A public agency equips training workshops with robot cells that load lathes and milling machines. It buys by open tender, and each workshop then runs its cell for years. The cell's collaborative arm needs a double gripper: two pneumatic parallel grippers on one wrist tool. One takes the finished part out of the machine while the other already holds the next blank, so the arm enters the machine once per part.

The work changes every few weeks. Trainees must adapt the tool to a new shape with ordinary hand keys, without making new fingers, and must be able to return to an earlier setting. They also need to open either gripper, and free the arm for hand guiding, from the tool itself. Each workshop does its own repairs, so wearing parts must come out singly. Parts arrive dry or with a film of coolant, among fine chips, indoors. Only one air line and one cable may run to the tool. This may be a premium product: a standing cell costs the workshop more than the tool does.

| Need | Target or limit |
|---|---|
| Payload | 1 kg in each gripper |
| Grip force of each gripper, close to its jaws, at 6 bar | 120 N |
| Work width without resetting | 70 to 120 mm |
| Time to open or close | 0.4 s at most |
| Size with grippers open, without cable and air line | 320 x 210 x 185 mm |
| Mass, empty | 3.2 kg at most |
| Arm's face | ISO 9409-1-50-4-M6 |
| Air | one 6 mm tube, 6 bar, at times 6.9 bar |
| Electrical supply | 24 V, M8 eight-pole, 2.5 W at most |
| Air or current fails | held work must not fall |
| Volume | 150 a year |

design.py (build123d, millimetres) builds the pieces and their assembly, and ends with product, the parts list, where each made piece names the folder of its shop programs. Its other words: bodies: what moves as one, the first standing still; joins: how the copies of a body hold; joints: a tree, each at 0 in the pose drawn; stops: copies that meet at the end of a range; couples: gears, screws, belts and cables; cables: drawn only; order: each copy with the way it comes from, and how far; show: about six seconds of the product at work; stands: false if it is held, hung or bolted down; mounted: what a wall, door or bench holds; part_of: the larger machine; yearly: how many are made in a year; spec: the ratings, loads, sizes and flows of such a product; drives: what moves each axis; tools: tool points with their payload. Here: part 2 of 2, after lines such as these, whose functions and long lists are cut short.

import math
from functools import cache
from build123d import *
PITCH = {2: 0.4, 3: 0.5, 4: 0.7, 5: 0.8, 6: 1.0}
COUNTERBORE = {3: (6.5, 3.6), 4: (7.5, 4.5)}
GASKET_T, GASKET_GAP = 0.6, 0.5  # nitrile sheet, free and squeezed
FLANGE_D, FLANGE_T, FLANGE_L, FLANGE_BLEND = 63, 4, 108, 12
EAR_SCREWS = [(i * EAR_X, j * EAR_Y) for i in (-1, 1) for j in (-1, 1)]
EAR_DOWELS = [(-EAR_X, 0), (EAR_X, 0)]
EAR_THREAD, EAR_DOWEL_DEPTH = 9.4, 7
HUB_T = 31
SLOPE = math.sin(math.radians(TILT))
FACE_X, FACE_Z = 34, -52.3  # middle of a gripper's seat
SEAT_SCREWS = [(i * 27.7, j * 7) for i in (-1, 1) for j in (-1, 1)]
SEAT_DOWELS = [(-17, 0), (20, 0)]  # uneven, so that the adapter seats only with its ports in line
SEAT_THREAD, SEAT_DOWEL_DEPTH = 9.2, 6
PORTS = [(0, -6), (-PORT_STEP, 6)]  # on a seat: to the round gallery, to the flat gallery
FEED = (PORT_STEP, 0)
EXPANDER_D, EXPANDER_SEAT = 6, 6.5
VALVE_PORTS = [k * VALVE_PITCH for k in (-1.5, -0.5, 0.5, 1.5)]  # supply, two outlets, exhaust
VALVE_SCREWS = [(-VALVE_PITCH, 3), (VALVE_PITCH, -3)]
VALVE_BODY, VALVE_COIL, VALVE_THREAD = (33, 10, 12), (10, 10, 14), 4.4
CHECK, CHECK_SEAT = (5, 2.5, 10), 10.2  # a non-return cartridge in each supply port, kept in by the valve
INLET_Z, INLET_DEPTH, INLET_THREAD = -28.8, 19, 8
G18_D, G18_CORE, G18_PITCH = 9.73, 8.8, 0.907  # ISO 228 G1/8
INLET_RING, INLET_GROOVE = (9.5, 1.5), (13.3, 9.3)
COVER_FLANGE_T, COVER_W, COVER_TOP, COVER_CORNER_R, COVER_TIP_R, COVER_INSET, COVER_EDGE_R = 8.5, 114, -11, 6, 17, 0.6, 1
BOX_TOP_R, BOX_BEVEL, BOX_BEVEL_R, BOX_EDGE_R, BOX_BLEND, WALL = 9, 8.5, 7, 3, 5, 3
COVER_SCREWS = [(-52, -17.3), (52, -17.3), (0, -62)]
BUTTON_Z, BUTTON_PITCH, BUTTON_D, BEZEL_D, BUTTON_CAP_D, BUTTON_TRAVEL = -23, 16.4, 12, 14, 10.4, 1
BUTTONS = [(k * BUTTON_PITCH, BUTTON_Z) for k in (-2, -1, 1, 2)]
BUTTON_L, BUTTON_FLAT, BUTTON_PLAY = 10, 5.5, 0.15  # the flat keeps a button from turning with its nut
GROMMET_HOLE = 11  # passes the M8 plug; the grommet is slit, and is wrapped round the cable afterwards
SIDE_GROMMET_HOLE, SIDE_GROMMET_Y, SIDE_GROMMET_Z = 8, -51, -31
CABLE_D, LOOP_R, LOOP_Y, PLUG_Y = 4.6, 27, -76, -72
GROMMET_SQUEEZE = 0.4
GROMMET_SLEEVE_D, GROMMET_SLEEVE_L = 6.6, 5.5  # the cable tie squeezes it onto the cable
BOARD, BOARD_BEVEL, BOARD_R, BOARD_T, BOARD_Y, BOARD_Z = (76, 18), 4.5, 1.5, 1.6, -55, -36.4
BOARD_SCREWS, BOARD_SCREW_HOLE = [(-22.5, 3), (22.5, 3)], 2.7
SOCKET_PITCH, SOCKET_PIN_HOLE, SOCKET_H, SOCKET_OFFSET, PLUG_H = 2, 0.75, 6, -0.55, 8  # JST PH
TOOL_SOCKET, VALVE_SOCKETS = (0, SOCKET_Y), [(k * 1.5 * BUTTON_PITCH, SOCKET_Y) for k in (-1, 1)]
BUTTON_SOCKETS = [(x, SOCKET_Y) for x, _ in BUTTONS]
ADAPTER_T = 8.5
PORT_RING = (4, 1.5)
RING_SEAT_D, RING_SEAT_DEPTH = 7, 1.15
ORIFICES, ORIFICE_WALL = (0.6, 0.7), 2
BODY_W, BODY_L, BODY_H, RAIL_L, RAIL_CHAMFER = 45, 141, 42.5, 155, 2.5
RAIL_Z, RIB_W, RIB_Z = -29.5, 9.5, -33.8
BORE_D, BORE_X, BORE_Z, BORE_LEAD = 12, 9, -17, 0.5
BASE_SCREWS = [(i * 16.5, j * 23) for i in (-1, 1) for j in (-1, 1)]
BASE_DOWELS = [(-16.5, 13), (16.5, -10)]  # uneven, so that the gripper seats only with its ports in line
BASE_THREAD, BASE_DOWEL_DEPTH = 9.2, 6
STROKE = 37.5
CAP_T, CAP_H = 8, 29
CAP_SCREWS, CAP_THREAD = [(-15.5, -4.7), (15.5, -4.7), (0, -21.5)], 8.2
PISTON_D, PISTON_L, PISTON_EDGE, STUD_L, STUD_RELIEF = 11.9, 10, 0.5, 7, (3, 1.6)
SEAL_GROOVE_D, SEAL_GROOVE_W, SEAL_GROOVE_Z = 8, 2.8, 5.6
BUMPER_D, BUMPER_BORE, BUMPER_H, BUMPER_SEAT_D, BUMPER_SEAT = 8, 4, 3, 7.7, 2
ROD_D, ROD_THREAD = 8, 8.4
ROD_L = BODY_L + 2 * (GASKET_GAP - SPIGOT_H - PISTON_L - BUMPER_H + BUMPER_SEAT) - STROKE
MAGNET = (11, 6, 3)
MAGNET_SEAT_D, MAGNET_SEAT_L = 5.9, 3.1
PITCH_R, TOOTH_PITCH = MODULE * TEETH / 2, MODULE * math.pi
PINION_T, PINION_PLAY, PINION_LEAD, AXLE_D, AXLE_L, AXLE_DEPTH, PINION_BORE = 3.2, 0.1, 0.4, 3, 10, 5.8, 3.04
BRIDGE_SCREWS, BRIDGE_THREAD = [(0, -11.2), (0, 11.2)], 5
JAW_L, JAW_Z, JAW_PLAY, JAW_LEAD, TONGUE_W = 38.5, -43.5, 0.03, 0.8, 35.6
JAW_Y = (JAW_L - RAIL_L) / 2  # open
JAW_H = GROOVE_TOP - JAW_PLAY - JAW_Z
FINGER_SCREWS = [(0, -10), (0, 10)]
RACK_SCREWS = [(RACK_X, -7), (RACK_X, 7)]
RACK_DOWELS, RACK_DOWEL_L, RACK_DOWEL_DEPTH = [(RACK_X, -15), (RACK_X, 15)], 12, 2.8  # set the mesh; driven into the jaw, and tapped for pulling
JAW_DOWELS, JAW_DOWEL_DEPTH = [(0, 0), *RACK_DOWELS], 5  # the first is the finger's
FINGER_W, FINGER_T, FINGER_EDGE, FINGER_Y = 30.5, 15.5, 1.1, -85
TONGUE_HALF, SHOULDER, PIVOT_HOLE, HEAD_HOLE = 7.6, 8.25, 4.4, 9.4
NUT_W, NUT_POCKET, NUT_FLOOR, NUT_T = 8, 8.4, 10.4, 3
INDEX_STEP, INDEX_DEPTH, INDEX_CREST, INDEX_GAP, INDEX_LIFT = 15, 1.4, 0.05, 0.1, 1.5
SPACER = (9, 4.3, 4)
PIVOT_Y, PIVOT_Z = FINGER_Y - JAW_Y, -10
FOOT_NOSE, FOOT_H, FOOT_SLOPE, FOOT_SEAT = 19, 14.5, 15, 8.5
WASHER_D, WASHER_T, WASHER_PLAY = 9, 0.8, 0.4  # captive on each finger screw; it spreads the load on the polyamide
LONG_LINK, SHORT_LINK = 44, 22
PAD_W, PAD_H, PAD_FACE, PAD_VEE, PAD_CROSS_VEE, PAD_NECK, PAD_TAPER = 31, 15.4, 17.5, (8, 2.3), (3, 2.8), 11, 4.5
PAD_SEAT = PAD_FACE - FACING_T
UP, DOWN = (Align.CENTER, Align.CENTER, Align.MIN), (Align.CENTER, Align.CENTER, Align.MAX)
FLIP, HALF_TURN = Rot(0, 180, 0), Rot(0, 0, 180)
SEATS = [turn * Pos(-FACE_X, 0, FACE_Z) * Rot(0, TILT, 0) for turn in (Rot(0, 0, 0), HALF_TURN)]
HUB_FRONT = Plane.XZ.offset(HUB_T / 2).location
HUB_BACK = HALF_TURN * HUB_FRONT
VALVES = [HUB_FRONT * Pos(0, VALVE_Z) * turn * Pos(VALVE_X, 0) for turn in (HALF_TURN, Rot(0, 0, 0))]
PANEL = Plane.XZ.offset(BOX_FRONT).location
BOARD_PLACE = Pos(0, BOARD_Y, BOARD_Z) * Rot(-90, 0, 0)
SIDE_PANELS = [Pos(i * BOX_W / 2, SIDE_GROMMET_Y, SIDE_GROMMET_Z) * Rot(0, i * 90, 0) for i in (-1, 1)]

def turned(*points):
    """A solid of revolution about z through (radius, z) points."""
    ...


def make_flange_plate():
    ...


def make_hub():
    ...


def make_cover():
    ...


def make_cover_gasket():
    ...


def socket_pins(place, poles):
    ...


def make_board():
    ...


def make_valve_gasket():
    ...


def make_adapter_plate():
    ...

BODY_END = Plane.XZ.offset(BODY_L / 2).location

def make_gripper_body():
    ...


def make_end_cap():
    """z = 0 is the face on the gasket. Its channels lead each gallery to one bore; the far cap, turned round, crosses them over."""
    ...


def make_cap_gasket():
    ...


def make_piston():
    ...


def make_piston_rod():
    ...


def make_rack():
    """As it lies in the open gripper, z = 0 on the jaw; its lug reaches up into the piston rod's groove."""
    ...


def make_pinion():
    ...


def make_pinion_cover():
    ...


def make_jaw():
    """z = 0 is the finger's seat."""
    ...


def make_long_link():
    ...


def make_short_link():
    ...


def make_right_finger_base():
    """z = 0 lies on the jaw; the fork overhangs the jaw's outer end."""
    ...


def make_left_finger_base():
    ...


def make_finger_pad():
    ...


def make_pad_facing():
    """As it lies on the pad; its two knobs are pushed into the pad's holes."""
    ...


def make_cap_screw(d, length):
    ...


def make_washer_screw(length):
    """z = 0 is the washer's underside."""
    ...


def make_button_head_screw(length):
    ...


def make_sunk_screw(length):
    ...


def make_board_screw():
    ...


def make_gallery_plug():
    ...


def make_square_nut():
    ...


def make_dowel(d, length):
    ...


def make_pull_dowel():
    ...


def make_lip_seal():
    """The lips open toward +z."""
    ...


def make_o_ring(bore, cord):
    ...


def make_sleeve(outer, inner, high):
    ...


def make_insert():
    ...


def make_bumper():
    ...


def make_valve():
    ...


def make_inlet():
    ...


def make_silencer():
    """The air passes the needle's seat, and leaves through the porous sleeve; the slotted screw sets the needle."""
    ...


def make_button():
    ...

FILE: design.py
def make_button_cap():
    r = BUTTON_CAP_D / 2
    return turned((0, -1.9), (r, -1.9), (r, 0.9), (r - 0.4, 1.3), (0, 1.3))


def make_button_nut():
    with BuildPart() as nut:
        add(make_sleeve(14.6, BUTTON_D, 3))
        with Locations((0, 0, 3)):
            Box(15, 1.6, 1.2, align=DOWN, mode=Mode.SUBTRACT)
    return nut.part


def make_cable_tie():
    with BuildPart() as tie:
        add(make_sleeve(GROMMET_SLEEVE_D + 2, GROMMET_SLEEVE_D - 0.2, 2.5))
        with Locations((0, GROMMET_SLEEVE_D / 2 + 2.4, -0.5)):
            Box(4.5, 3.8, 3.5, align=UP)
    return tie.part


def make_cable_grommet():
    r, neck, sleeve, end = CABLE_D / 2, GROMMET_HOLE / 2 + GROMMET_SQUEEZE, GROMMET_SLEEVE_D / 2, -WALL - GROMMET_SLEEVE_L
    return turned((r, 3), (6.2, 3), (7.7, 2), (7.7, 0), (neck, 0), (neck, -WALL), (7, -WALL), (6, -WALL - 2), (sleeve, -WALL - 2), (sleeve, end), (r, end))


def make_side_grommet():
    neck = SIDE_GROMMET_HOLE / 2 + GROMMET_SQUEEZE
    return turned((0, -1), (1.5, -1), (1.5, 3.6), (4.4, 3.6), (4.6, 1.6), (6, 1.2), (6, 0), (neck, 0), (neck, -WALL), (5.2, -WALL), (4.2, -WALL - 1.3), (0, -WALL - 1.3))


def make_tool_plug():
    """The moulded grip of the M8 plug; the cable enters at z = 0."""
    with BuildPart() as plug:
        add(turned((0, 0), (3.9, 0), (4.1, 9), (4.9, 13), (4.9, 25), (3.4, 25), (3.4, 31), (0, 31)))
        with Locations(*[(0, 0, 16 + 2 * k) for k in range(4)]):
            add(make_sleeve(10, 9, 0.7), mode=Mode.SUBTRACT)
    return plug.part


def make_plug_nut():
    return turned((3.4, 0), (4.5, 0), (4.9, 0.5), (4.9, 7.5), (4.4, 8), (4, 8), (4, 2), (3.4, 2))


def make_socket(poles):
    long = (poles + 1) * SOCKET_PITCH
    with BuildPart() as socket:
        with Locations((0, SOCKET_OFFSET)):
            Box(long - 0.1, 4.5, SOCKET_H, align=UP)
        with Locations((0, SOCKET_OFFSET, 1.5)):
            Box(long - 1.1, 3.5, SOCKET_H, align=UP, mode=Mode.SUBTRACT)
            with Locations((0, 2)):
                Box(1.2, 1, SOCKET_H, align=UP, mode=Mode.SUBTRACT)
        with Locations(*socket_pins((0, 0), poles)):
            Cylinder(0.3, BOARD_T + 1.5, align=DOWN)
    return socket.part


def make_lead_plug(poles):
    long = (poles + 1) * SOCKET_PITCH
    with BuildPart() as plug:
        with Locations((0, SOCKET_OFFSET, 1.5)):
            Box(long - 1.06, 3.54, PLUG_H - 1.5, align=UP)
            with Locations((0, 1.7)):
                Box(1, 1, PLUG_H - 1.5, align=UP)
    return plug.part


# ---- Places
REACH = ADAPTER_T - JAW_Z - PIVOT_Z + LONG_LINK + SHORT_LINK + FINGER_T / 2  # from a seat to the finger tips
WRIST = Pos(0, 0, (REACH + FINGER_W / 2 - FINGER_EDGE) * SLOPE - FACE_Z)
ADAPTERS = [WRIST * seat for seat in SEATS]
GRIPPERS = [adapter * Pos(0, 0, -ADAPTER_T) for adapter in ADAPTERS]
HALVES = [gripper * turn for gripper in GRIPPERS for turn in (Rot(0, 0, 0), HALF_TURN)]  # one cap, rod, rack and jaw each
CAPS = [half * BODY_END * Pos(0, 0, GASKET_GAP) for half in HALVES]
RODS = [half * Pos(BORE_X, -STROKE / 2, BORE_Z) * Rot(90, 0, 0) for half in HALVES]
PISTONS = [rod * turn * Pos(0, 0, ROD_L / 2) for rod in RODS for turn in (Rot(0, 0, 0), FLIP)]
RACKS = [half * Pos(0, 0, JAW_Z + JAW_H) for half in HALVES]
JAWS = [half * Pos(0, JAW_Y, JAW_Z) for half in HALVES]
BRIDGES = [gripper * Pos(0, 0, RAIL_Z) * FLIP for gripper in GRIPPERS]
PIVOTS = [[jaw * Pos(0, PIVOT_Y, PIVOT_Z - down) for down in (0, LONG_LINK, LONG_LINK + SHORT_LINK)] for jaw in JAWS]
HANDS = [(HALF_TURN, FLIP), (Location(), Location())] * 2  # links and pad of a left and a right finger: all nuts lie outside the V
BOLTS = [pivot * hand[0] * Rot(0, -90, 0) for finger, hand in zip(PIVOTS, HANDS) for pivot in finger]
BUTTON_PLACES = [WRIST * PANEL * Pos(*place) for place in BUTTONS]
BOARD_TOP = WRIST * BOARD_PLACE * Pos(0, 0, BOARD_T)
PLUG = WRIST * Pos(0, PLUG_Y, BUTTON_Z + 2 * LOOP_R) * Rot(-90, 0, 0)


def spread(frames, places, turn=Location()):
    return [frame * Pos(*place) * turn for frame in frames for place in places]


def put(piece, places):
    return [place * piece for place in places]


if __name__ == "__main__":
    valves = [WRIST * valve for valve in VALVES]
    ring_z = RING_SEAT_DEPTH / 2
    assembly = Compound(children=[
        WRIST * make_flange_plate(),  # Flange plate-1
        WRIST * make_hub(),  # Hub-1
        WRIST * make_cover(),  # Cover-1
        WRIST * HUB_FRONT * Pos(0, 0, (GASKET_GAP - GASKET_T) / 2) * make_cover_gasket(),  # Cover gasket-1
        WRIST * BOARD_PLACE * make_board(),  # Board-1
        *put(make_cap_screw(5, 12), spread([WRIST], EAR_SCREWS)),  # Ear screw
        *put(make_dowel(3, 10), spread([WRIST], EAR_DOWELS, Pos(0, 0, -FLANGE_T - EAR_DOWEL_DEPTH))),  # Ear dowel
        *put(make_sunk_screw(16), spread([WRIST * HUB_FRONT], COVER_SCREWS, Pos(0, 0, COVER_FLANGE_T))),  # Cover screw
        WRIST * HUB_BACK * Pos(0, INLET_Z) * make_inlet(),  # Air inlet-1
        WRIST * HUB_BACK * Pos(0, INLET_Z, ring_z) * make_o_ring(*INLET_RING),  # Inlet ring-1
        *put(make_silencer(), spread(valves, [(VALVE_PORTS[3], 0, -HUB_T)], FLIP)),  # Silencer
        *put(make_gallery_plug(), spread(ADAPTERS, [(*FEED, EXPANDER_SEAT)], FLIP)),  # Gallery plug
        *put(make_sleeve(*CHECK), spread(valves, [(VALVE_PORTS[0], 0, -CHECK_SEAT)])),  # Check valve
        *put(make_valve_gasket(), spread(valves, [(0, 0, (GASKET_GAP - GASKET_T) / 2)])),  # Valve gasket
        *put(make_valve(), spread(valves, [(0, 0, GASKET_GAP)])),  # Valve
        *put(make_cap_screw(2, 16), spread(valves, VALVE_SCREWS, Pos(0, 0, GASKET_GAP + VALVE_BODY[2]))),  # Valve screw
        *put(make_insert(), spread([WRIST * BOARD_PLACE], BOARD_SCREWS)),  # Insert
        *put(make_board_screw(), spread([BOARD_TOP], BOARD_SCREWS)),  # Board screw
        *put(make_button(), BUTTON_PLACES),  # Button
        *put(make_button_cap(), BUTTON_PLACES),  # Button cap
        *put(make_button_nut(), spread(BUTTON_PLACES, [(0, 0, -WALL)], FLIP)),  # Button nut
        WRIST * PANEL * Pos(0, BUTTON_Z) * make_cable_grommet(),  # Cable grommet-1
        WRIST * PANEL * Pos(0, BUTTON_Z, 0.3 - WALL - GROMMET_SLEEVE_L) * make_cable_tie(),  # Cable tie-1
        *put(make_side_grommet(), [WRIST * side for side in SIDE_PANELS]),  # Sensor grommet
        PLUG * make_tool_plug(),  # Tool plug-1
        PLUG * Pos(0, 0, 25) * make_plug_nut(),  # Plug nut-1
        BOARD_TOP * Pos(*TOOL_SOCKET) * make_socket(8),  # Cable socket-1
        BOARD_TOP * Pos(*TOOL_SOCKET) * make_lead_plug(8),  # Cable plug-1
        *put(make_socket(2), spread([BOARD_TOP], VALVE_SOCKETS)),  # Valve socket
        *put(make_lead_plug(2), spread([BOARD_TOP], VALVE_SOCKETS)),  # Valve plug
        *put(make_socket(2), spread([BOARD_TOP], BUTTON_SOCKETS)),  # Button socket
        *put(make_lead_plug(2), spread([BOARD_TOP], BUTTON_SOCKETS)),  # Button plug
        *put(make_adapter_plate(), ADAPTERS),  # Adapter plate
        *put(make_cap_screw(4, 12), spread(GRIPPERS, SEAT_SCREWS, Pos(0, 0, COUNTERBORE[4][1]) * FLIP)),  # Adapter screw
        *put(make_dowel(4, 10), spread(ADAPTERS, SEAT_DOWELS, Pos(0, 0, SEAT_DOWEL_DEPTH) * FLIP)),  # Adapter dowel
        *put(make_o_ring(*PORT_RING), spread(ADAPTERS, PORTS, Pos(0, 0, -ring_z))),  # Hub port ring
        *put(make_o_ring(*PORT_RING), spread(GRIPPERS, PORTS, Pos(0, 0, ring_z))),  # Body port ring
        *put(make_gripper_body(), GRIPPERS),  # Gripper body
        *put(make_cap_screw(4, 12), spread(ADAPTERS, BASE_SCREWS, Pos(0, 0, -COUNTERBORE[4][1]))),  # Body screw
        *put(make_dowel(4, 10), spread(GRIPPERS, BASE_DOWELS, Pos(0, 0, -BASE_DOWEL_DEPTH))),  # Body dowel
        *put(make_end_cap(), CAPS),  # End cap
        *put(make_cap_gasket(), spread(CAPS, [(0, 0, -(GASKET_GAP + GASKET_T) / 2)])),  # Cap gasket
        *put(make_cap_screw(3, 12), spread(CAPS, CAP_SCREWS, Pos(0, 0, CAP_T - COUNTERBORE[3][1]))),  # Cap screw
        *put(make_piston_rod(), RODS),  # Piston rod
        *put(make_sleeve(*MAGNET), spread(RODS, [(0, 0, ROD_L / 2 - MAGNET_SEAT_L)])),  # Magnet
        *put(make_piston(), PISTONS),  # Piston
        *put(make_lip_seal(), spread(PISTONS, [(0, 0, SEAL_GROOVE_Z - SEAL_GROOVE_W / 2)])),  # Piston seal
        *put(make_bumper(), spread(PISTONS, [(0, 0, PISTON_L - BUMPER_SEAT)])),  # Bumper
        *put(make_dowel(AXLE_D, AXLE_L), spread(BRIDGES, [(0, 0, -AXLE_DEPTH)])),  # Pinion axle
        *put(make_pinion(), spread(BRIDGES, [(0, 0, PINION_PLAY + PINION_T)], FLIP)),  # Pinion
        *put(make_pinion_cover(), BRIDGES),  # Pinion cover
        *put(make_sunk_screw(8), spread(BRIDGES, BRIDGE_SCREWS, Pos(0, 0, RAIL_Z - RIB_Z))),  # Pinion cover screw
        *put(make_rack(), RACKS),  # Rack
        *put(make_jaw(), JAWS),  # Jaw
        *put(make_cap_screw(3, 10), spread(JAWS, RACK_SCREWS, Pos(0, 0, COUNTERBORE[3][1]) * FLIP)),  # Rack screw
        *put(make_pull_dowel(), spread(JAWS, RACK_DOWELS, Pos(0, 0, JAW_H + RACK_DOWEL_DEPTH - RACK_DOWEL_L))),  # Rack dowel
        *put(make_left_finger_base(), JAWS[::2]),  # Left finger base
        *put(make_right_finger_base(), JAWS[1::2]),  # Right finger base
        *put(make_dowel(4, 10), spread(JAWS, [(0, 0, JAW_DOWEL_DEPTH)], FLIP)),  # Finger dowel
        *put(make_washer_screw(16), spread(JAWS, FINGER_SCREWS, Pos(0, 0, -FOOT_SEAT) * FLIP)),  # Finger screw
        *put(make_long_link(), [finger[0] * hand[0] for finger, hand in zip(PIVOTS, HANDS)]),  # Long link
        *put(make_short_link(), [finger[1] * hand[0] for finger, hand in zip(PIVOTS, HANDS)]),  # Short link
        *put(make_finger_pad(), [finger[2] * hand[1] for finger, hand in zip(PIVOTS, HANDS)]),  # Finger pad
        *put(make_pad_facing(), [finger[2] * hand[1] for finger, hand in zip(PIVOTS, HANDS)]),  # Pad facing
        *put(make_sleeve(*SPACER), spread(BOLTS, [(0, 0, TONGUE_HALF)])),  # Pivot spacer
        *put(make_button_head_screw(25), spread(BOLTS, [(0, 0, TONGUE_HALF + SPACER[2])])),  # Pivot screw
        *put(make_square_nut(), spread(BOLTS, [(0, 0, -NUT_FLOOR)], FLIP)),  # Pivot nut
    ])


# ---- Product
def at(frame, *place):
    return [round(v, 3) for v in (frame * Pos(*place)).position]


def way(frame, *direction):
    return [round(v, 6) for v in (frame * Pos(*direction)).position - frame.position]


def copies(name, each=1, k=0):
    """The k-th set of copies of a piece."""
    return [f"{name}-{k * each + n + 1}" for n in range(each)]


def step(names, frame, direction, travel):
    return {"put": names, "from": way(frame, *direction), "travel": travel}


def thread(male, d, pitch, start, end):
    return [{"male": male, "d": d, "pitch": pitch, "from": [0, 0, start], "to": [0, 0, end]}]


def made(folder, material, finish, **more):
    return {"folder": folder, "material": material, "finish": finish, **more}


X, Y, Z, NX, NY, NZ = (1, 0, 0), (0, 1, 0), (0, 0, 1), (-1, 0, 0), (0, -1, 0), (0, 0, -1)
BRIGHT, BLACK = "aluminium", "#2b2b2d plastic"
BUTTON_UNIT = "sealed push button M12, momentary, 24 V 100 mA, with leads"
CORDSET = "M8 8-pole moulded cordset 30 V 1.5 A"
pieces = {
    "Flange plate": made("flange_plate", "aluminium 6061-T6", BRIGHT),
    "Hub": made("hub", "aluminium 6061-T6", BRIGHT),
    "Cover": made("cover", "PA12", BLACK),
    "Cover gasket": made("cover_gasket", "rubber NBR", "black rubber"),
    "Board": made("board", "FR4", "green plastic"),
    "Valve gasket": made("valve_gasket", "rubber NBR", "black rubber"),
    "Adapter plate": made("adapter_plate", "aluminium 6061-T6", BRIGHT),
    "Gripper body": made("gripper_body", "aluminium 6063-T6", BRIGHT),
    "End cap": made("end_cap", "aluminium 6061-T6", BRIGHT),
    "Cap gasket": made("cap_gasket", "rubber NBR", "black rubber"),
    "Piston rod": made("piston_rod", "stainless steel 303", "stainless steel",
                       threads=thread(False, 4, PITCH[4], ROD_L / 2, ROD_L / 2 - ROD_THREAD) + thread(False, 4, PITCH[4], -ROD_L / 2, ROD_THREAD - ROD_L / 2)),
    "Piston": made("piston", "brass C360", "brass", threads=thread(True, 4, PITCH[4], -STUD_RELIEF[1], -STUD_L)),
    "Pinion": made("pinion", "case-hardening steel 16MnCr5", "steel"),
    "Pinion cover": made("pinion_cover", "stainless steel 303", "stainless steel"),
    "Rack": made("rack", "stainless steel 420", "stainless steel"),
    "Jaw": made("jaw", "alloy steel 42CrMo4", "blackened steel"),
    "Left finger base": made("left_finger_base", "PA12", BLACK),
    "Right finger base": made("right_finger_base", "PA12", BLACK),
    "Long link": made("long_link", "PA12", BLACK),
    "Short link": made("short_link", "PA12", BLACK),
    "Finger pad": made("finger_pad", "PA12", BLACK),
    "Pad facing": made("pad_facing", "rubber NBR", "black rubber"),
    **{name: {"bought": size, **({} if size.startswith(("ISO2338", "INSERT")) else {"finish": "zinc steel"})} for name, size in {
        "Ear screw": "ISO4762 M5x12", "Valve screw": "ISO4762 M2x16", "Adapter screw": "ISO4762 M4x12", "Body screw": "ISO4762 M4x12",
        "Cap screw": "ISO4762 M3x12", "Rack screw": "ISO4762 M3x10", "Pivot screw": "ISO7380 M4x25",
        "Pinion cover screw": "ISO10642 M3x8", "Board screw": "ISO7045 M2.5x6", "Insert": "INSERT M2.5x4",
        "Ear dowel": "ISO2338 3x10", "Adapter dowel": "ISO2338 4x10", "Body dowel": "ISO2338 4x10", "Finger dowel": "ISO2338 4x10"}.items()},
    "Finger screw": {"bought": "socket cap screw M4x16 with captive washer 9 x 0.8", "material": "steel", "finish": "zinc steel", "grams": 2.8,
                     "threads": thread(True, 4, PITCH[4], 0, WASHER_T - 16)},
    "Pinion axle": {"bought": "hardened dowel pin ISO 8734 3 x 10", "material": "bearing steel 100Cr6", "finish": "steel", "grams": 0.55},
    "Rack dowel": {"bought": "hardened pull dowel 4 m6 x 12, tapped M2", "material": "bearing steel 100Cr6", "finish": "steel", "grams": 1},
    "Gallery plug": {"bought": "ball expander sealing plug 6 x 6", "material": "stainless steel 303", "finish": "stainless steel", "grams": 1},
    "Cover screw": {"bought": "ISO10642 M3x16", "finish": "blackened steel"},
    "Hub port ring": {"bought": "ORING 4x1.5", "material": "rubber NBR"},
    "Body port ring": {"bought": "ORING 4x1.5", "material": "rubber NBR"},
    "Inlet ring": {"bought": "ORING 9.5x1.5", "material": "rubber NBR"},
    "Piston seal": {"bought": "pneumatic U-cup lip seal 12 x 8 x 2.4", "material": "rubber NBR", "finish": "black rubber", "grams": 0.15},
    "Pivot nut": {"bought": "square nut M4, 8 x 3", "material": "steel", "finish": "zinc steel", "grams": 1.2, "threads": thread(False, 4, PITCH[4], 0, NUT_T)},
    "Pivot spacer": {"bought": "steel spacer for M4, 9 x 4.3 x 4", "material": "steel", "finish": "zinc steel", "grams": 1.5},
    "Bumper": {"bought": "urethane bumper ring 8 x 4 x 3", "material": "TPU", "finish": "black rubber", "grams": 0.1},
    "Magnet": {"bought": "neodymium ring magnet 11 x 6 x 3", "material": "neodymium", "finish": "nickel", "grams": 1.5},
    "Air inlet": {"bought": "push-in fitting, G1/8 for 6 mm tube", "material": "brass", "finish": "nickel", "grams": 16, "threads": thread(True, G18_D, G18_PITCH, 0, -6)},
    "Silencer": {"bought": "exhaust throttle M5 with sintered silencer, needle in a 1.5 seat, lock nut", "material": "bronze", "finish": "bronze", "grams": 5, "threads": thread(True, 5, PITCH[5], 0, -4)},
    "Check valve": {"bought": "non-return cartridge 5 x 10 with rubber collar, 7 bar", "material": "brass", "finish": "brass", "grams": 1.2},
    "Valve": {"bought": "4/2 solenoid valve 10 mm, manifold mount, spring return, 7 bar, 24 V 1 W", "material": "aluminium", "finish": "grey plastic", "grams": 22},
    "Button": {"bought": BUTTON_UNIT, "material": "aluminium", "finish": "#606062 paint", "grams": 3, "threads": thread(True, BUTTON_D, 0.75, 0, -8)},
    "Button cap": {"bought": BUTTON_UNIT, "material": "PA6", "finish": "#58585a plastic", "grams": 0.4},
    "Button nut": {"bought": "slotted ring nut M12x0.75", "material": "brass", "finish": "nickel", "grams": 1.3, "threads": thread(False, BUTTON_D, 0.75, 0, 3)},
    "Cable grommet": {"bought": "slit strain relief grommet for 4.6 cable, 11 hole", "material": "rubber", "finish": "black rubber", "grams": 1.2},
    "Cable tie": {"bought": "cable tie 2.5 x 100, trimmed", "material": "PA6", "finish": "black plastic", "grams": 0.1},
    "Sensor grommet": {"bought": "membrane grommet for 3 cable, 8 hole", "material": "rubber", "finish": "black rubber", "grams": 0.6},
    "Tool plug": {"bought": CORDSET, "material": "PVC", "finish": "#62a66a plastic", "grams": 5},
    "Plug nut": {"bought": CORDSET, "material": "brass", "finish": "nickel", "grams": 2},
    "Cable socket": {"bought": "JST PH header B8B-PH-K, 2 A", "material": "PA6", "finish": "white plastic", "grams": 0.5},
    "Cable plug": {"bought": "JST PH plug PHR-8, 2 A", "material": "PA6", "finish": "white plastic", "grams": 0.4},
    **{f"{name} socket": {"bought": "JST PH header B2B-PH-K, 2 A", "material": "PA6", "finish": "white plastic", "grams": 0.2} for name in ("Valve", "Button")},
    **{f"{name} plug": {"bought": "JST PH plug PHR-2, 2 A", "material": "PA6", "finish": "white plastic", "grams": 0.1} for name in ("Valve", "Button")},
}

# Pistons and all screws in aluminium or steel go in with thread locker; guides, racks and bores are greased.
# The finger screws and pivot screws, which bear on polyamide, are tightened to 0.55 N m: 690 N, and under 15 MPa below washer, spacer and nut.
# A root joint's teeth push apart with 230 N under 60 N on the pad, and with 300 N when one finger meets the work first.
bodies, joints, joins, couples, stops, drives, tools, order = {"frame": []}, [], [], [], [], [], [], []
# The grip is rated for both jaws together, close to the body. The long fingers' leverage on the guides leaves 80 N at the two pads.
PISTON_FORCE, GRIP_FORCE, PAD_FORCE, BORE_FORCE = 68, 120, 80, 156  # N: one piston at 6 bar, the rating, at the pads, both pistons at 6.9 bar
JAW_SPEED = 175  # mm/s over a stroke, with the needle wide open: the adapter's orifices choke the air of both pistons
FINGER_JOINTS = [("root", [-90, 15]), ("knuckle", [-90, 90]), ("pad", [-180, 0])]
FINGERS = [[f"{('Left', 'Right')[k % 2]} finger base-{k // 2 + 1}", *[f"{name}-{k + 1}" for name in ("Long link", "Short link", "Finger pad")]] for k in range(4)]
LOOSE, OFF = 3 * 360, 5 * 360  # a pivot screw backed off, and out of its nut

for k, half in enumerate(HALVES):
    tag = "AB"[k // 2] + "12"[k % 2]
    one = lambda name: f"{name}-{k + 1}"
    pistons, seals, bumpers = (copies(name, 2, k) for name in ("Piston", "Piston seal", "Bumper"))
    screws, spacers, nuts = (copies(f"Pivot {name}", 3, k) for name in ("screw", "spacer", "nut"))
    bodies[f"jaw {tag}"] = [*map(one, ("Jaw", "Rack", "Piston rod", "Magnet", "Finger dowel")), FINGERS[k][0], *copies("Rack dowel", 2, k),
                            *pistons, *seals, *bumpers, *copies("Rack screw", 2, k), *copies("Finger screw", 2, k), nuts[0]]
    joints.append({"name": f"jaw {tag}", "type": "slide", "on": "frame", "moves": f"jaw {tag}", "at": at(JAWS[k], 0, 0, 0), "axis": way(half, *Y), "range": [0, STROKE]})
    stops += [{"joint": f"jaw {tag}", "at": 0, "between": [bumpers[0], one("End cap")]},
              {"joint": f"jaw {tag}", "at": STROKE, "between": [bumpers[1], f"End cap-{(k ^ 1) + 1}"]}]
    joins += [[dowel, one("Jaw"), "press"] for dowel in (one("Finger dowel"), *copies("Rack dowel", 2, k))]
    joins += [[bumper, piston, "press"] for bumper, piston in zip(bumpers, pistons)]
    parent = f"jaw {tag}"
    for n, (joint, swing) in enumerate(FINGER_JOINTS):
        name, lock, pair = f"{joint} {tag}", f"{joint} screw {tag}", FINGERS[k][n:n + 2]
        pivot = {"on": parent, "at": at(BOLTS[3 * k + n], 0, 0, 0), "axis": way(BOLTS[3 * k + n], *Z)}
        bodies[lock], bodies[name] = [screws[n], spacers[n]], [pair[1], *nuts[n + 1:n + 2]]
        joints += [{"name": lock, "type": "screw", "moves": lock, **pivot, "pitch": PITCH[4], "range": [0, OFF], "comes_out": True},
                   {"name": name, "type": "turn-slide", "moves": name, **pivot, "range": {"slide": [0, INDEX_LIFT], "turn": sorted((-1) ** k * a for a in swing)},
                    "after": {lock: LOOSE, f"{name}.slide": INDEX_LIFT}, "holds_by": pair}]
        joins.append([nuts[n], pair[0], "snap"])
        stops += [{"joint": f"{name}.slide", "at": end, "between": pair} for end in (0, INDEX_LIFT)]
        parent = name
    bodies[parent].append(one("Pad facing"))
    joins.append([one("Pad facing"), one("Finger pad"), "press"])
    order += [
        {"group": f"rod {tag}", "steps": [{"put": [one("Piston rod")]}, *[step([name], RODS[k], Z, 20) for name in (one("Magnet"), pistons[0], seals[0], bumpers[0])]]},
        {"group": f"piston {tag}", "steps": [{"put": [pistons[1]]}, *[step([name], RODS[k], NZ, 20) for name in (seals[1], bumpers[1])]]}]

for g, (tag, gripper) in enumerate(zip("AB", GRIPPERS)):
    one = lambda name: f"{name}-{g + 1}"
    bodies[f"pinion {tag}"] = [one("Pinion")]
    joints.append({"name": f"pinion {tag}", "type": "hinge", "on": "frame", "moves": f"pinion {tag}", "at": at(gripper, 0, 0, RAIL_Z), "axis": way(gripper, *Z)})
    couples += [{"follows": f"pinion {tag}", "drive": f"jaw {tag}1", "ratio": math.degrees(1 / PITCH_R), "between": [one("Pinion"), f"Rack-{2 * g + 1}"]},
                {"follows": f"jaw {tag}2", "drive": f"pinion {tag}", "ratio": math.radians(PITCH_R), "between": [f"Rack-{2 * g + 2}", one("Pinion")]}]
    # One axis with two pistons: each pushes its own jaw with half the force, and the pinion joins them
    drives.append({"joint": f"jaw {tag}1", "by": [one("Gripper body"), f"Piston-{4 * g + 1}"], "rated": GRIP_FORCE, "peak": BORE_FORCE, "speed": JAW_SPEED, "brake": False})
    tools.append({"on": f"Finger pad-{2 * g + 1}", "at": at(PIVOTS[2 * g][2], 0, PAD_FACE, 0), "payload_kg": 1})
    joins += [[one("Pinion axle"), one("Gripper body"), "press"], [one("Valve socket"), "Board-1", "solder"], [one("Valve plug"), one("Valve socket"), "press"],
              [one("Ear dowel"), "Hub-1", "press"]]
    joins.append([one("Insert"), "Cover-1", "press"])  # melted in hot
    joins.append([one("Gallery plug"), "Hub-1", "press"])  # slides in, and its ball is driven home to expand it
    joins.append([one("Check valve"), "Hub-1", "press"])
    joins += [[dowel, one("Gripper body"), "press"] for dowel in copies("Body dowel", 2, g)] + [[dowel, "Hub-1", "press"] for dowel in copies("Adapter dowel", 2, g)]
    both = [(k, HALVES[k], tag + "12"[k % 2]) for k in (2 * g, 2 * g + 1)]
    order.append({"group": f"gripper {tag}", "steps": [
        {"put": [one("Gripper body")]},
        # A piston goes in from each end, so that no seal crosses the lug's slot; two hexagon keys tighten them against each other
        *[step([f"@{group} {name}"], half, end, 120) for k, half, name in both for group, end in (("rod", NY), ("piston", Y))],
        *[step(names, half, NY, 25) for k, half, name in both for names in (copies("Cap gasket", 1, k), copies("End cap", 1, k), copies("Cap screw", 3, k))],
        # With both rods at their stops the lugs time the racks, and the pinion drops in between
        *[step(copies("Rack", 1, k), half, NZ, 35) for k, half, name in both],
        *[step(names, gripper, NZ, 30) for names in ([one("Pinion axle")], [one("Pinion")], [one("Pinion cover")], copies("Pinion cover screw", 2, g))],
        *[step(copies("Jaw", 1, k), half, NY, 45) for k, half, name in both],
        *[step(copies(name, each, g), gripper, NZ, 20) for name, each in (("Rack dowel", 4), ("Rack screw", 4), ("Finger dowel", 2))],
        *[step(copies(name, each, g), gripper, Z, 20) for name, each in (("Body dowel", 2), ("Body port ring", 2), ("Adapter plate", 1), ("Body screw", 4), ("Hub port ring", 2))]]})

for n, place in enumerate(BUTTON_PLACES, 1):
    bodies[f"button {n}"] = [f"Button cap-{n}"]
    joints.append({"name": f"button {n}", "type": "slide", "on": "frame", "moves": f"button {n}", "at": at(place, 0, 0, 0), "axis": list(Y), "range": [0, BUTTON_TRAVEL]})
    joins += [[f"Button socket-{n}", "Board-1", "solder"], [f"Button plug-{n}", f"Button socket-{n}", "press"]]
joins += [["Cable socket-1", "Board-1", "solder"], ["Cable plug-1", "Cable socket-1", "press"], ["Cable tie-1", "Cable grommet-1", "clamp"]]
joins += [[grommet, "Cover-1", "press"] for grommet in ("Cable grommet-1", *copies("Sensor grommet", 2))]

order += [
    {"group": "board", "steps": [{"put": ["Board-1"]}, step(["Cable socket-1", *copies("Valve socket", 2), *copies("Button socket", 4)], WRIST, Y, 10)]},
    {"group": "cover", "steps": [
        {"put": ["Cover-1"]}, step(copies("Insert", 2), WRIST, Y, 50),
        *[step([f"Button-{n}", f"Button cap-{n}"], WRIST, NY, 20) for n in range(1, 5)],
        step(copies("Button nut", 4), WRIST, Y, 55),
        # The finished cordset goes through the cover from inside, M8 plug first
        {"put": ["Tool plug-1", "Plug nut-1"], "path": [[0, -30, 0], [0, 0, -2 * LOOP_R], [0, 100, 0]]},
        step(["Cable grommet-1"], WRIST, NY, 10), {"put": ["Cable tie-1"], "in_place": "tied"},
        step(["Sensor grommet-1"], WRIST, NX, 10), step(["Sensor grommet-2"], WRIST, X, 10),
        step(["@board"], WRIST, Y, 50), step(copies("Board screw", 2), WRIST, Y, 50),
        step(["Cable plug-1", *copies("Valve plug", 2), *copies("Button plug", 4)], WRIST, Y, 45)]},
    {"put": ["Hub-1"]},
    *[step(copies(name, each, g), GRIPPERS[g], NZ, 15) for g in (0, 1) for name, each in (("Gallery plug", 1), ("Adapter dowel", 2))],
    step(["Inlet ring-1"], WRIST, Y, 5), step(["Air inlet-1", *copies("Silencer", 2)], WRIST, Y, 15),
    *[step(names, WRIST, NY, 55) for names in (copies("Check valve", 2), copies("Valve gasket", 2), copies("Valve", 2), copies("Valve screw", 4), ["Cover gasket-1"], ["@cover"], copies("Cover screw", 3))],
    *[step(names, GRIPPERS[g], NZ, 60) for g in (0, 1) for names in ([f"@gripper {'AB'[g]}"], copies("Adapter screw", 4, g))]]
for k, half in enumerate(HALVES):
    order += [step(FINGERS[k][:1], half, NZ, 20), step(copies("Finger screw", 2, k), half, NZ, 30)]
    for bolt, blade in enumerate(FINGERS[k][1:], 3 * k):
        order += [{"put": [blade], "path": [way(BOLTS[bolt], 0, 0, INDEX_LIFT - INDEX_GAP), way(half, 0, 0, -20)]},
                  step(copies("Pivot nut", 1, bolt), BOLTS[bolt], NZ, 10), *[step(copies(name, 1, bolt), BOLTS[bolt], Z, 32) for name in ("Pivot spacer", "Pivot screw")]]
    order.append(step(copies("Pad facing", 1, k), half, Y, 20))
order += [step(names, WRIST, Z, 20) for names in (copies("Ear dowel", 2), ["Flange plate-1"], copies("Ear screw", 4))]

# Supply: one rail, 24 V and 0.6 A from the arm's tool port, through the M8 cable to J1, a 0.35 A fuse and a polarity diode; the tool takes 0.1 A.
# Valves A and B, 1 W each: switched by Q1 and Q2 from the arm's outputs 0 and 1, on two leads each from J2 and J3.
# Buttons, on two leads each from J6 to J9: the outer two open A and B, the inner two signal hand guiding on the arm's input 0.
# The tool has no stop button. In a stop the arm holds its outputs, and the jaws stay as they are.
# Without current the valves grip, so that no work falls; open jaws then shut, at their throttled speed and with 80 N.
# Without air each gripper's own non-return valve keeps its grip; its open button lets the trapped air out.
WIRE_D, WIRE_BEND = 1, 3.5
loop = [["frame", at(WRIST, 0, LOOP_Y - LOOP_R * math.sin(a), BUTTON_Z + LOOP_R * (1 - math.cos(a))), [0, -math.cos(a), math.sin(a)]] for a in (k * math.pi / 4 for k in range(5))]
jacket_end = BOARD_TOP * Pos(0, BOARD_Z - BUTTON_Z, 2)
cables = [{"d": CABLE_D, "finish": "black rubber", "through": [["frame", at(jacket_end, 0, 0, 0), list(NY)], *loop, ["frame", at(PLUG, 0, 0, 0), list(Y)]]}]


def wire(colour, pin, *points):
    """A wire through (place, direction) points to its pin in a plug."""
    return {"d": WIRE_D, "finish": f"{colour} plastic", "through": [["frame", place, list(direction)] for place, direction in (*points, (at(BOARD_TOP, *pin, PLUG_H), NY))]}


def arch(x, pin, high):
    """The top of a wire's turn from the buttons' row to its plug."""
    return at(BOARD_TOP, x, (BOARD_Z - BUTTON_Z + pin[1]) / 2, PLUG_H + high), NZ


for n, (colour, pin) in enumerate(zip(("white", "brown", "green", "yellow", "grey", "pink", "blue", "red"), socket_pins(TOOL_SOCKET, 8))):
    cables.append(wire(colour, pin, (at(jacket_end, pin[0] / 5, n % 2 - 0.5, 0), Y), arch(0.8 * pin[0], pin, 7)))
for socket in BUTTON_SOCKETS:
    cables += [wire("blue", pin, (at(WRIST * PANEL, pin[0], BUTTON_Z, -BUTTON_L), Y), (at(BOARD_TOP, pin[0], BOARD_Z - BUTTON_Z, PLUG_H), Y), arch(pin[0], pin, 4))
               for pin in socket_pins(socket, 2)]
for valve, socket in zip(VALVES, VALVE_SOCKETS):
    side = math.copysign(1, socket[0])
    for n, (colour, pin) in enumerate(zip(("red", "black"), socket_pins(socket, 2))):
        start = at(WRIST * valve, -VALVE_COIL[0] / 2, 0, VALVE_BODY[2] + 6 + 2 * n)
        # The loop lets the cover be held aside to unplug the valve
        slack = [(at(WRIST, side * x, y, z + 1.5 * n), (side * a, b, c)) for x, y, z, a, b, c in
                 ((10, -30 - 2 * n, -29, 0, 0, 1), (10, -24, -22, 0, 1, 0), (16, -19, -22, 1, 0, 0), (28, -19, -22, 1, 0, 0), (33, -24, -22, 0, -1, 0))]
        step_down = [(at(BOARD_TOP, pin[0], pin[1] - k * WIRE_BEND, PLUG_H + k * WIRE_BEND), direction) for k, direction in ((2, NY), (1, NZ))]
        cables.append(wire(colour, pin, (start, (-side, 0, 0)), *slack, *step_down))

# Air: inlet, feed galleries, non-return cartridges, valves, orifices; the round gallery shuts the jaws and the flat one opens them; the exhausts end in the throttled silencers.
flows = []

for tag, valve, gripper in zip("AB", VALVES, GRIPPERS):
    port = lambda n: at(WRIST * valve, VALVE_PORTS[n], 0, -2)
    air = {"of": "air", "bar": 6.9, "bore": 1.4}
    flows += [{**air, "in": at(WRIST * HUB_BACK, 0, INLET_Z, 10), "out": port(0)},
              {**air, "bore": ORIFICES[0], "in": port(1), "out": at(gripper, BORE_X, -BODY_L / 2 + 15, BORE_Z), "open": {f"jaw {tag}1": STROKE}},
              {**air, "bore": ORIFICES[1], "in": port(2), "out": at(gripper, BORE_X, BODY_L / 2 - 15, BORE_Z), "open": {f"jaw {tag}1": 0}},
              {**air, "in": port(3), "out": at(WRIST * valve, VALVE_PORTS[3], 0, -HUB_T - 5)}]

product = {
    "name": "Dual pneumatic parallel gripper",
    "yearly": 150,
    "pieces": pieces, "bodies": bodies, "joins": joins, "joints": joints, "stops": stops, "couples": couples,
    "drives": drives, "tools": tools, "cables": cables, "order": order,
    "show": [{"move": {"jaw A1": STROKE}, "seconds": 1}, {"move": {"jaw B1": STROKE}, "seconds": 1},
             {"move": {"jaw A1": 0}, "seconds": 1}, {"move": {"jaw B1": 0, "jaw A1": STROKE}, "seconds": 1},
             {"move": {"jaw B1": STROKE, "jaw A1": 0}, "seconds": 1}, {"move": {"jaw B1": 0}, "seconds": 1}],
    "stands": False, "mounted": ["Flange plate-1"], "part_of": "collaborative robot arm",
    "spec": {"grams": 2800, "volts": 24, "watts": 2.5, "flows": flows, "mates": [["Flange plate-1", "PCD 50"], ["Hub-1", "G1/8"]],
             "work": [{"drive": f"jaw {tag}1", "by": "fluid", "out": f"jaw {tag}2", "travel": STROKE, "newtons": GRIP_FORCE / 2, "rated": PISTON_FORCE} for tag in "AB"],
             # The first finger meets its work alone, and takes both pistons
             "loads": [*[{"in": body, "bar": 6.9} for body in ("Hub-1", *copies("Gripper body", 2))],
                       *[{"on": f"Finger pad-{k + 1}", "newtons": newtons, "way": way(HALVES[k], *NY), "at": at(PIVOTS[k][2], 0, PAD_SEAT, 0)}
                         for k, newtons in enumerate((PAD_FORCE, *[GRIP_FORCE / 2] * 3))]]},
}
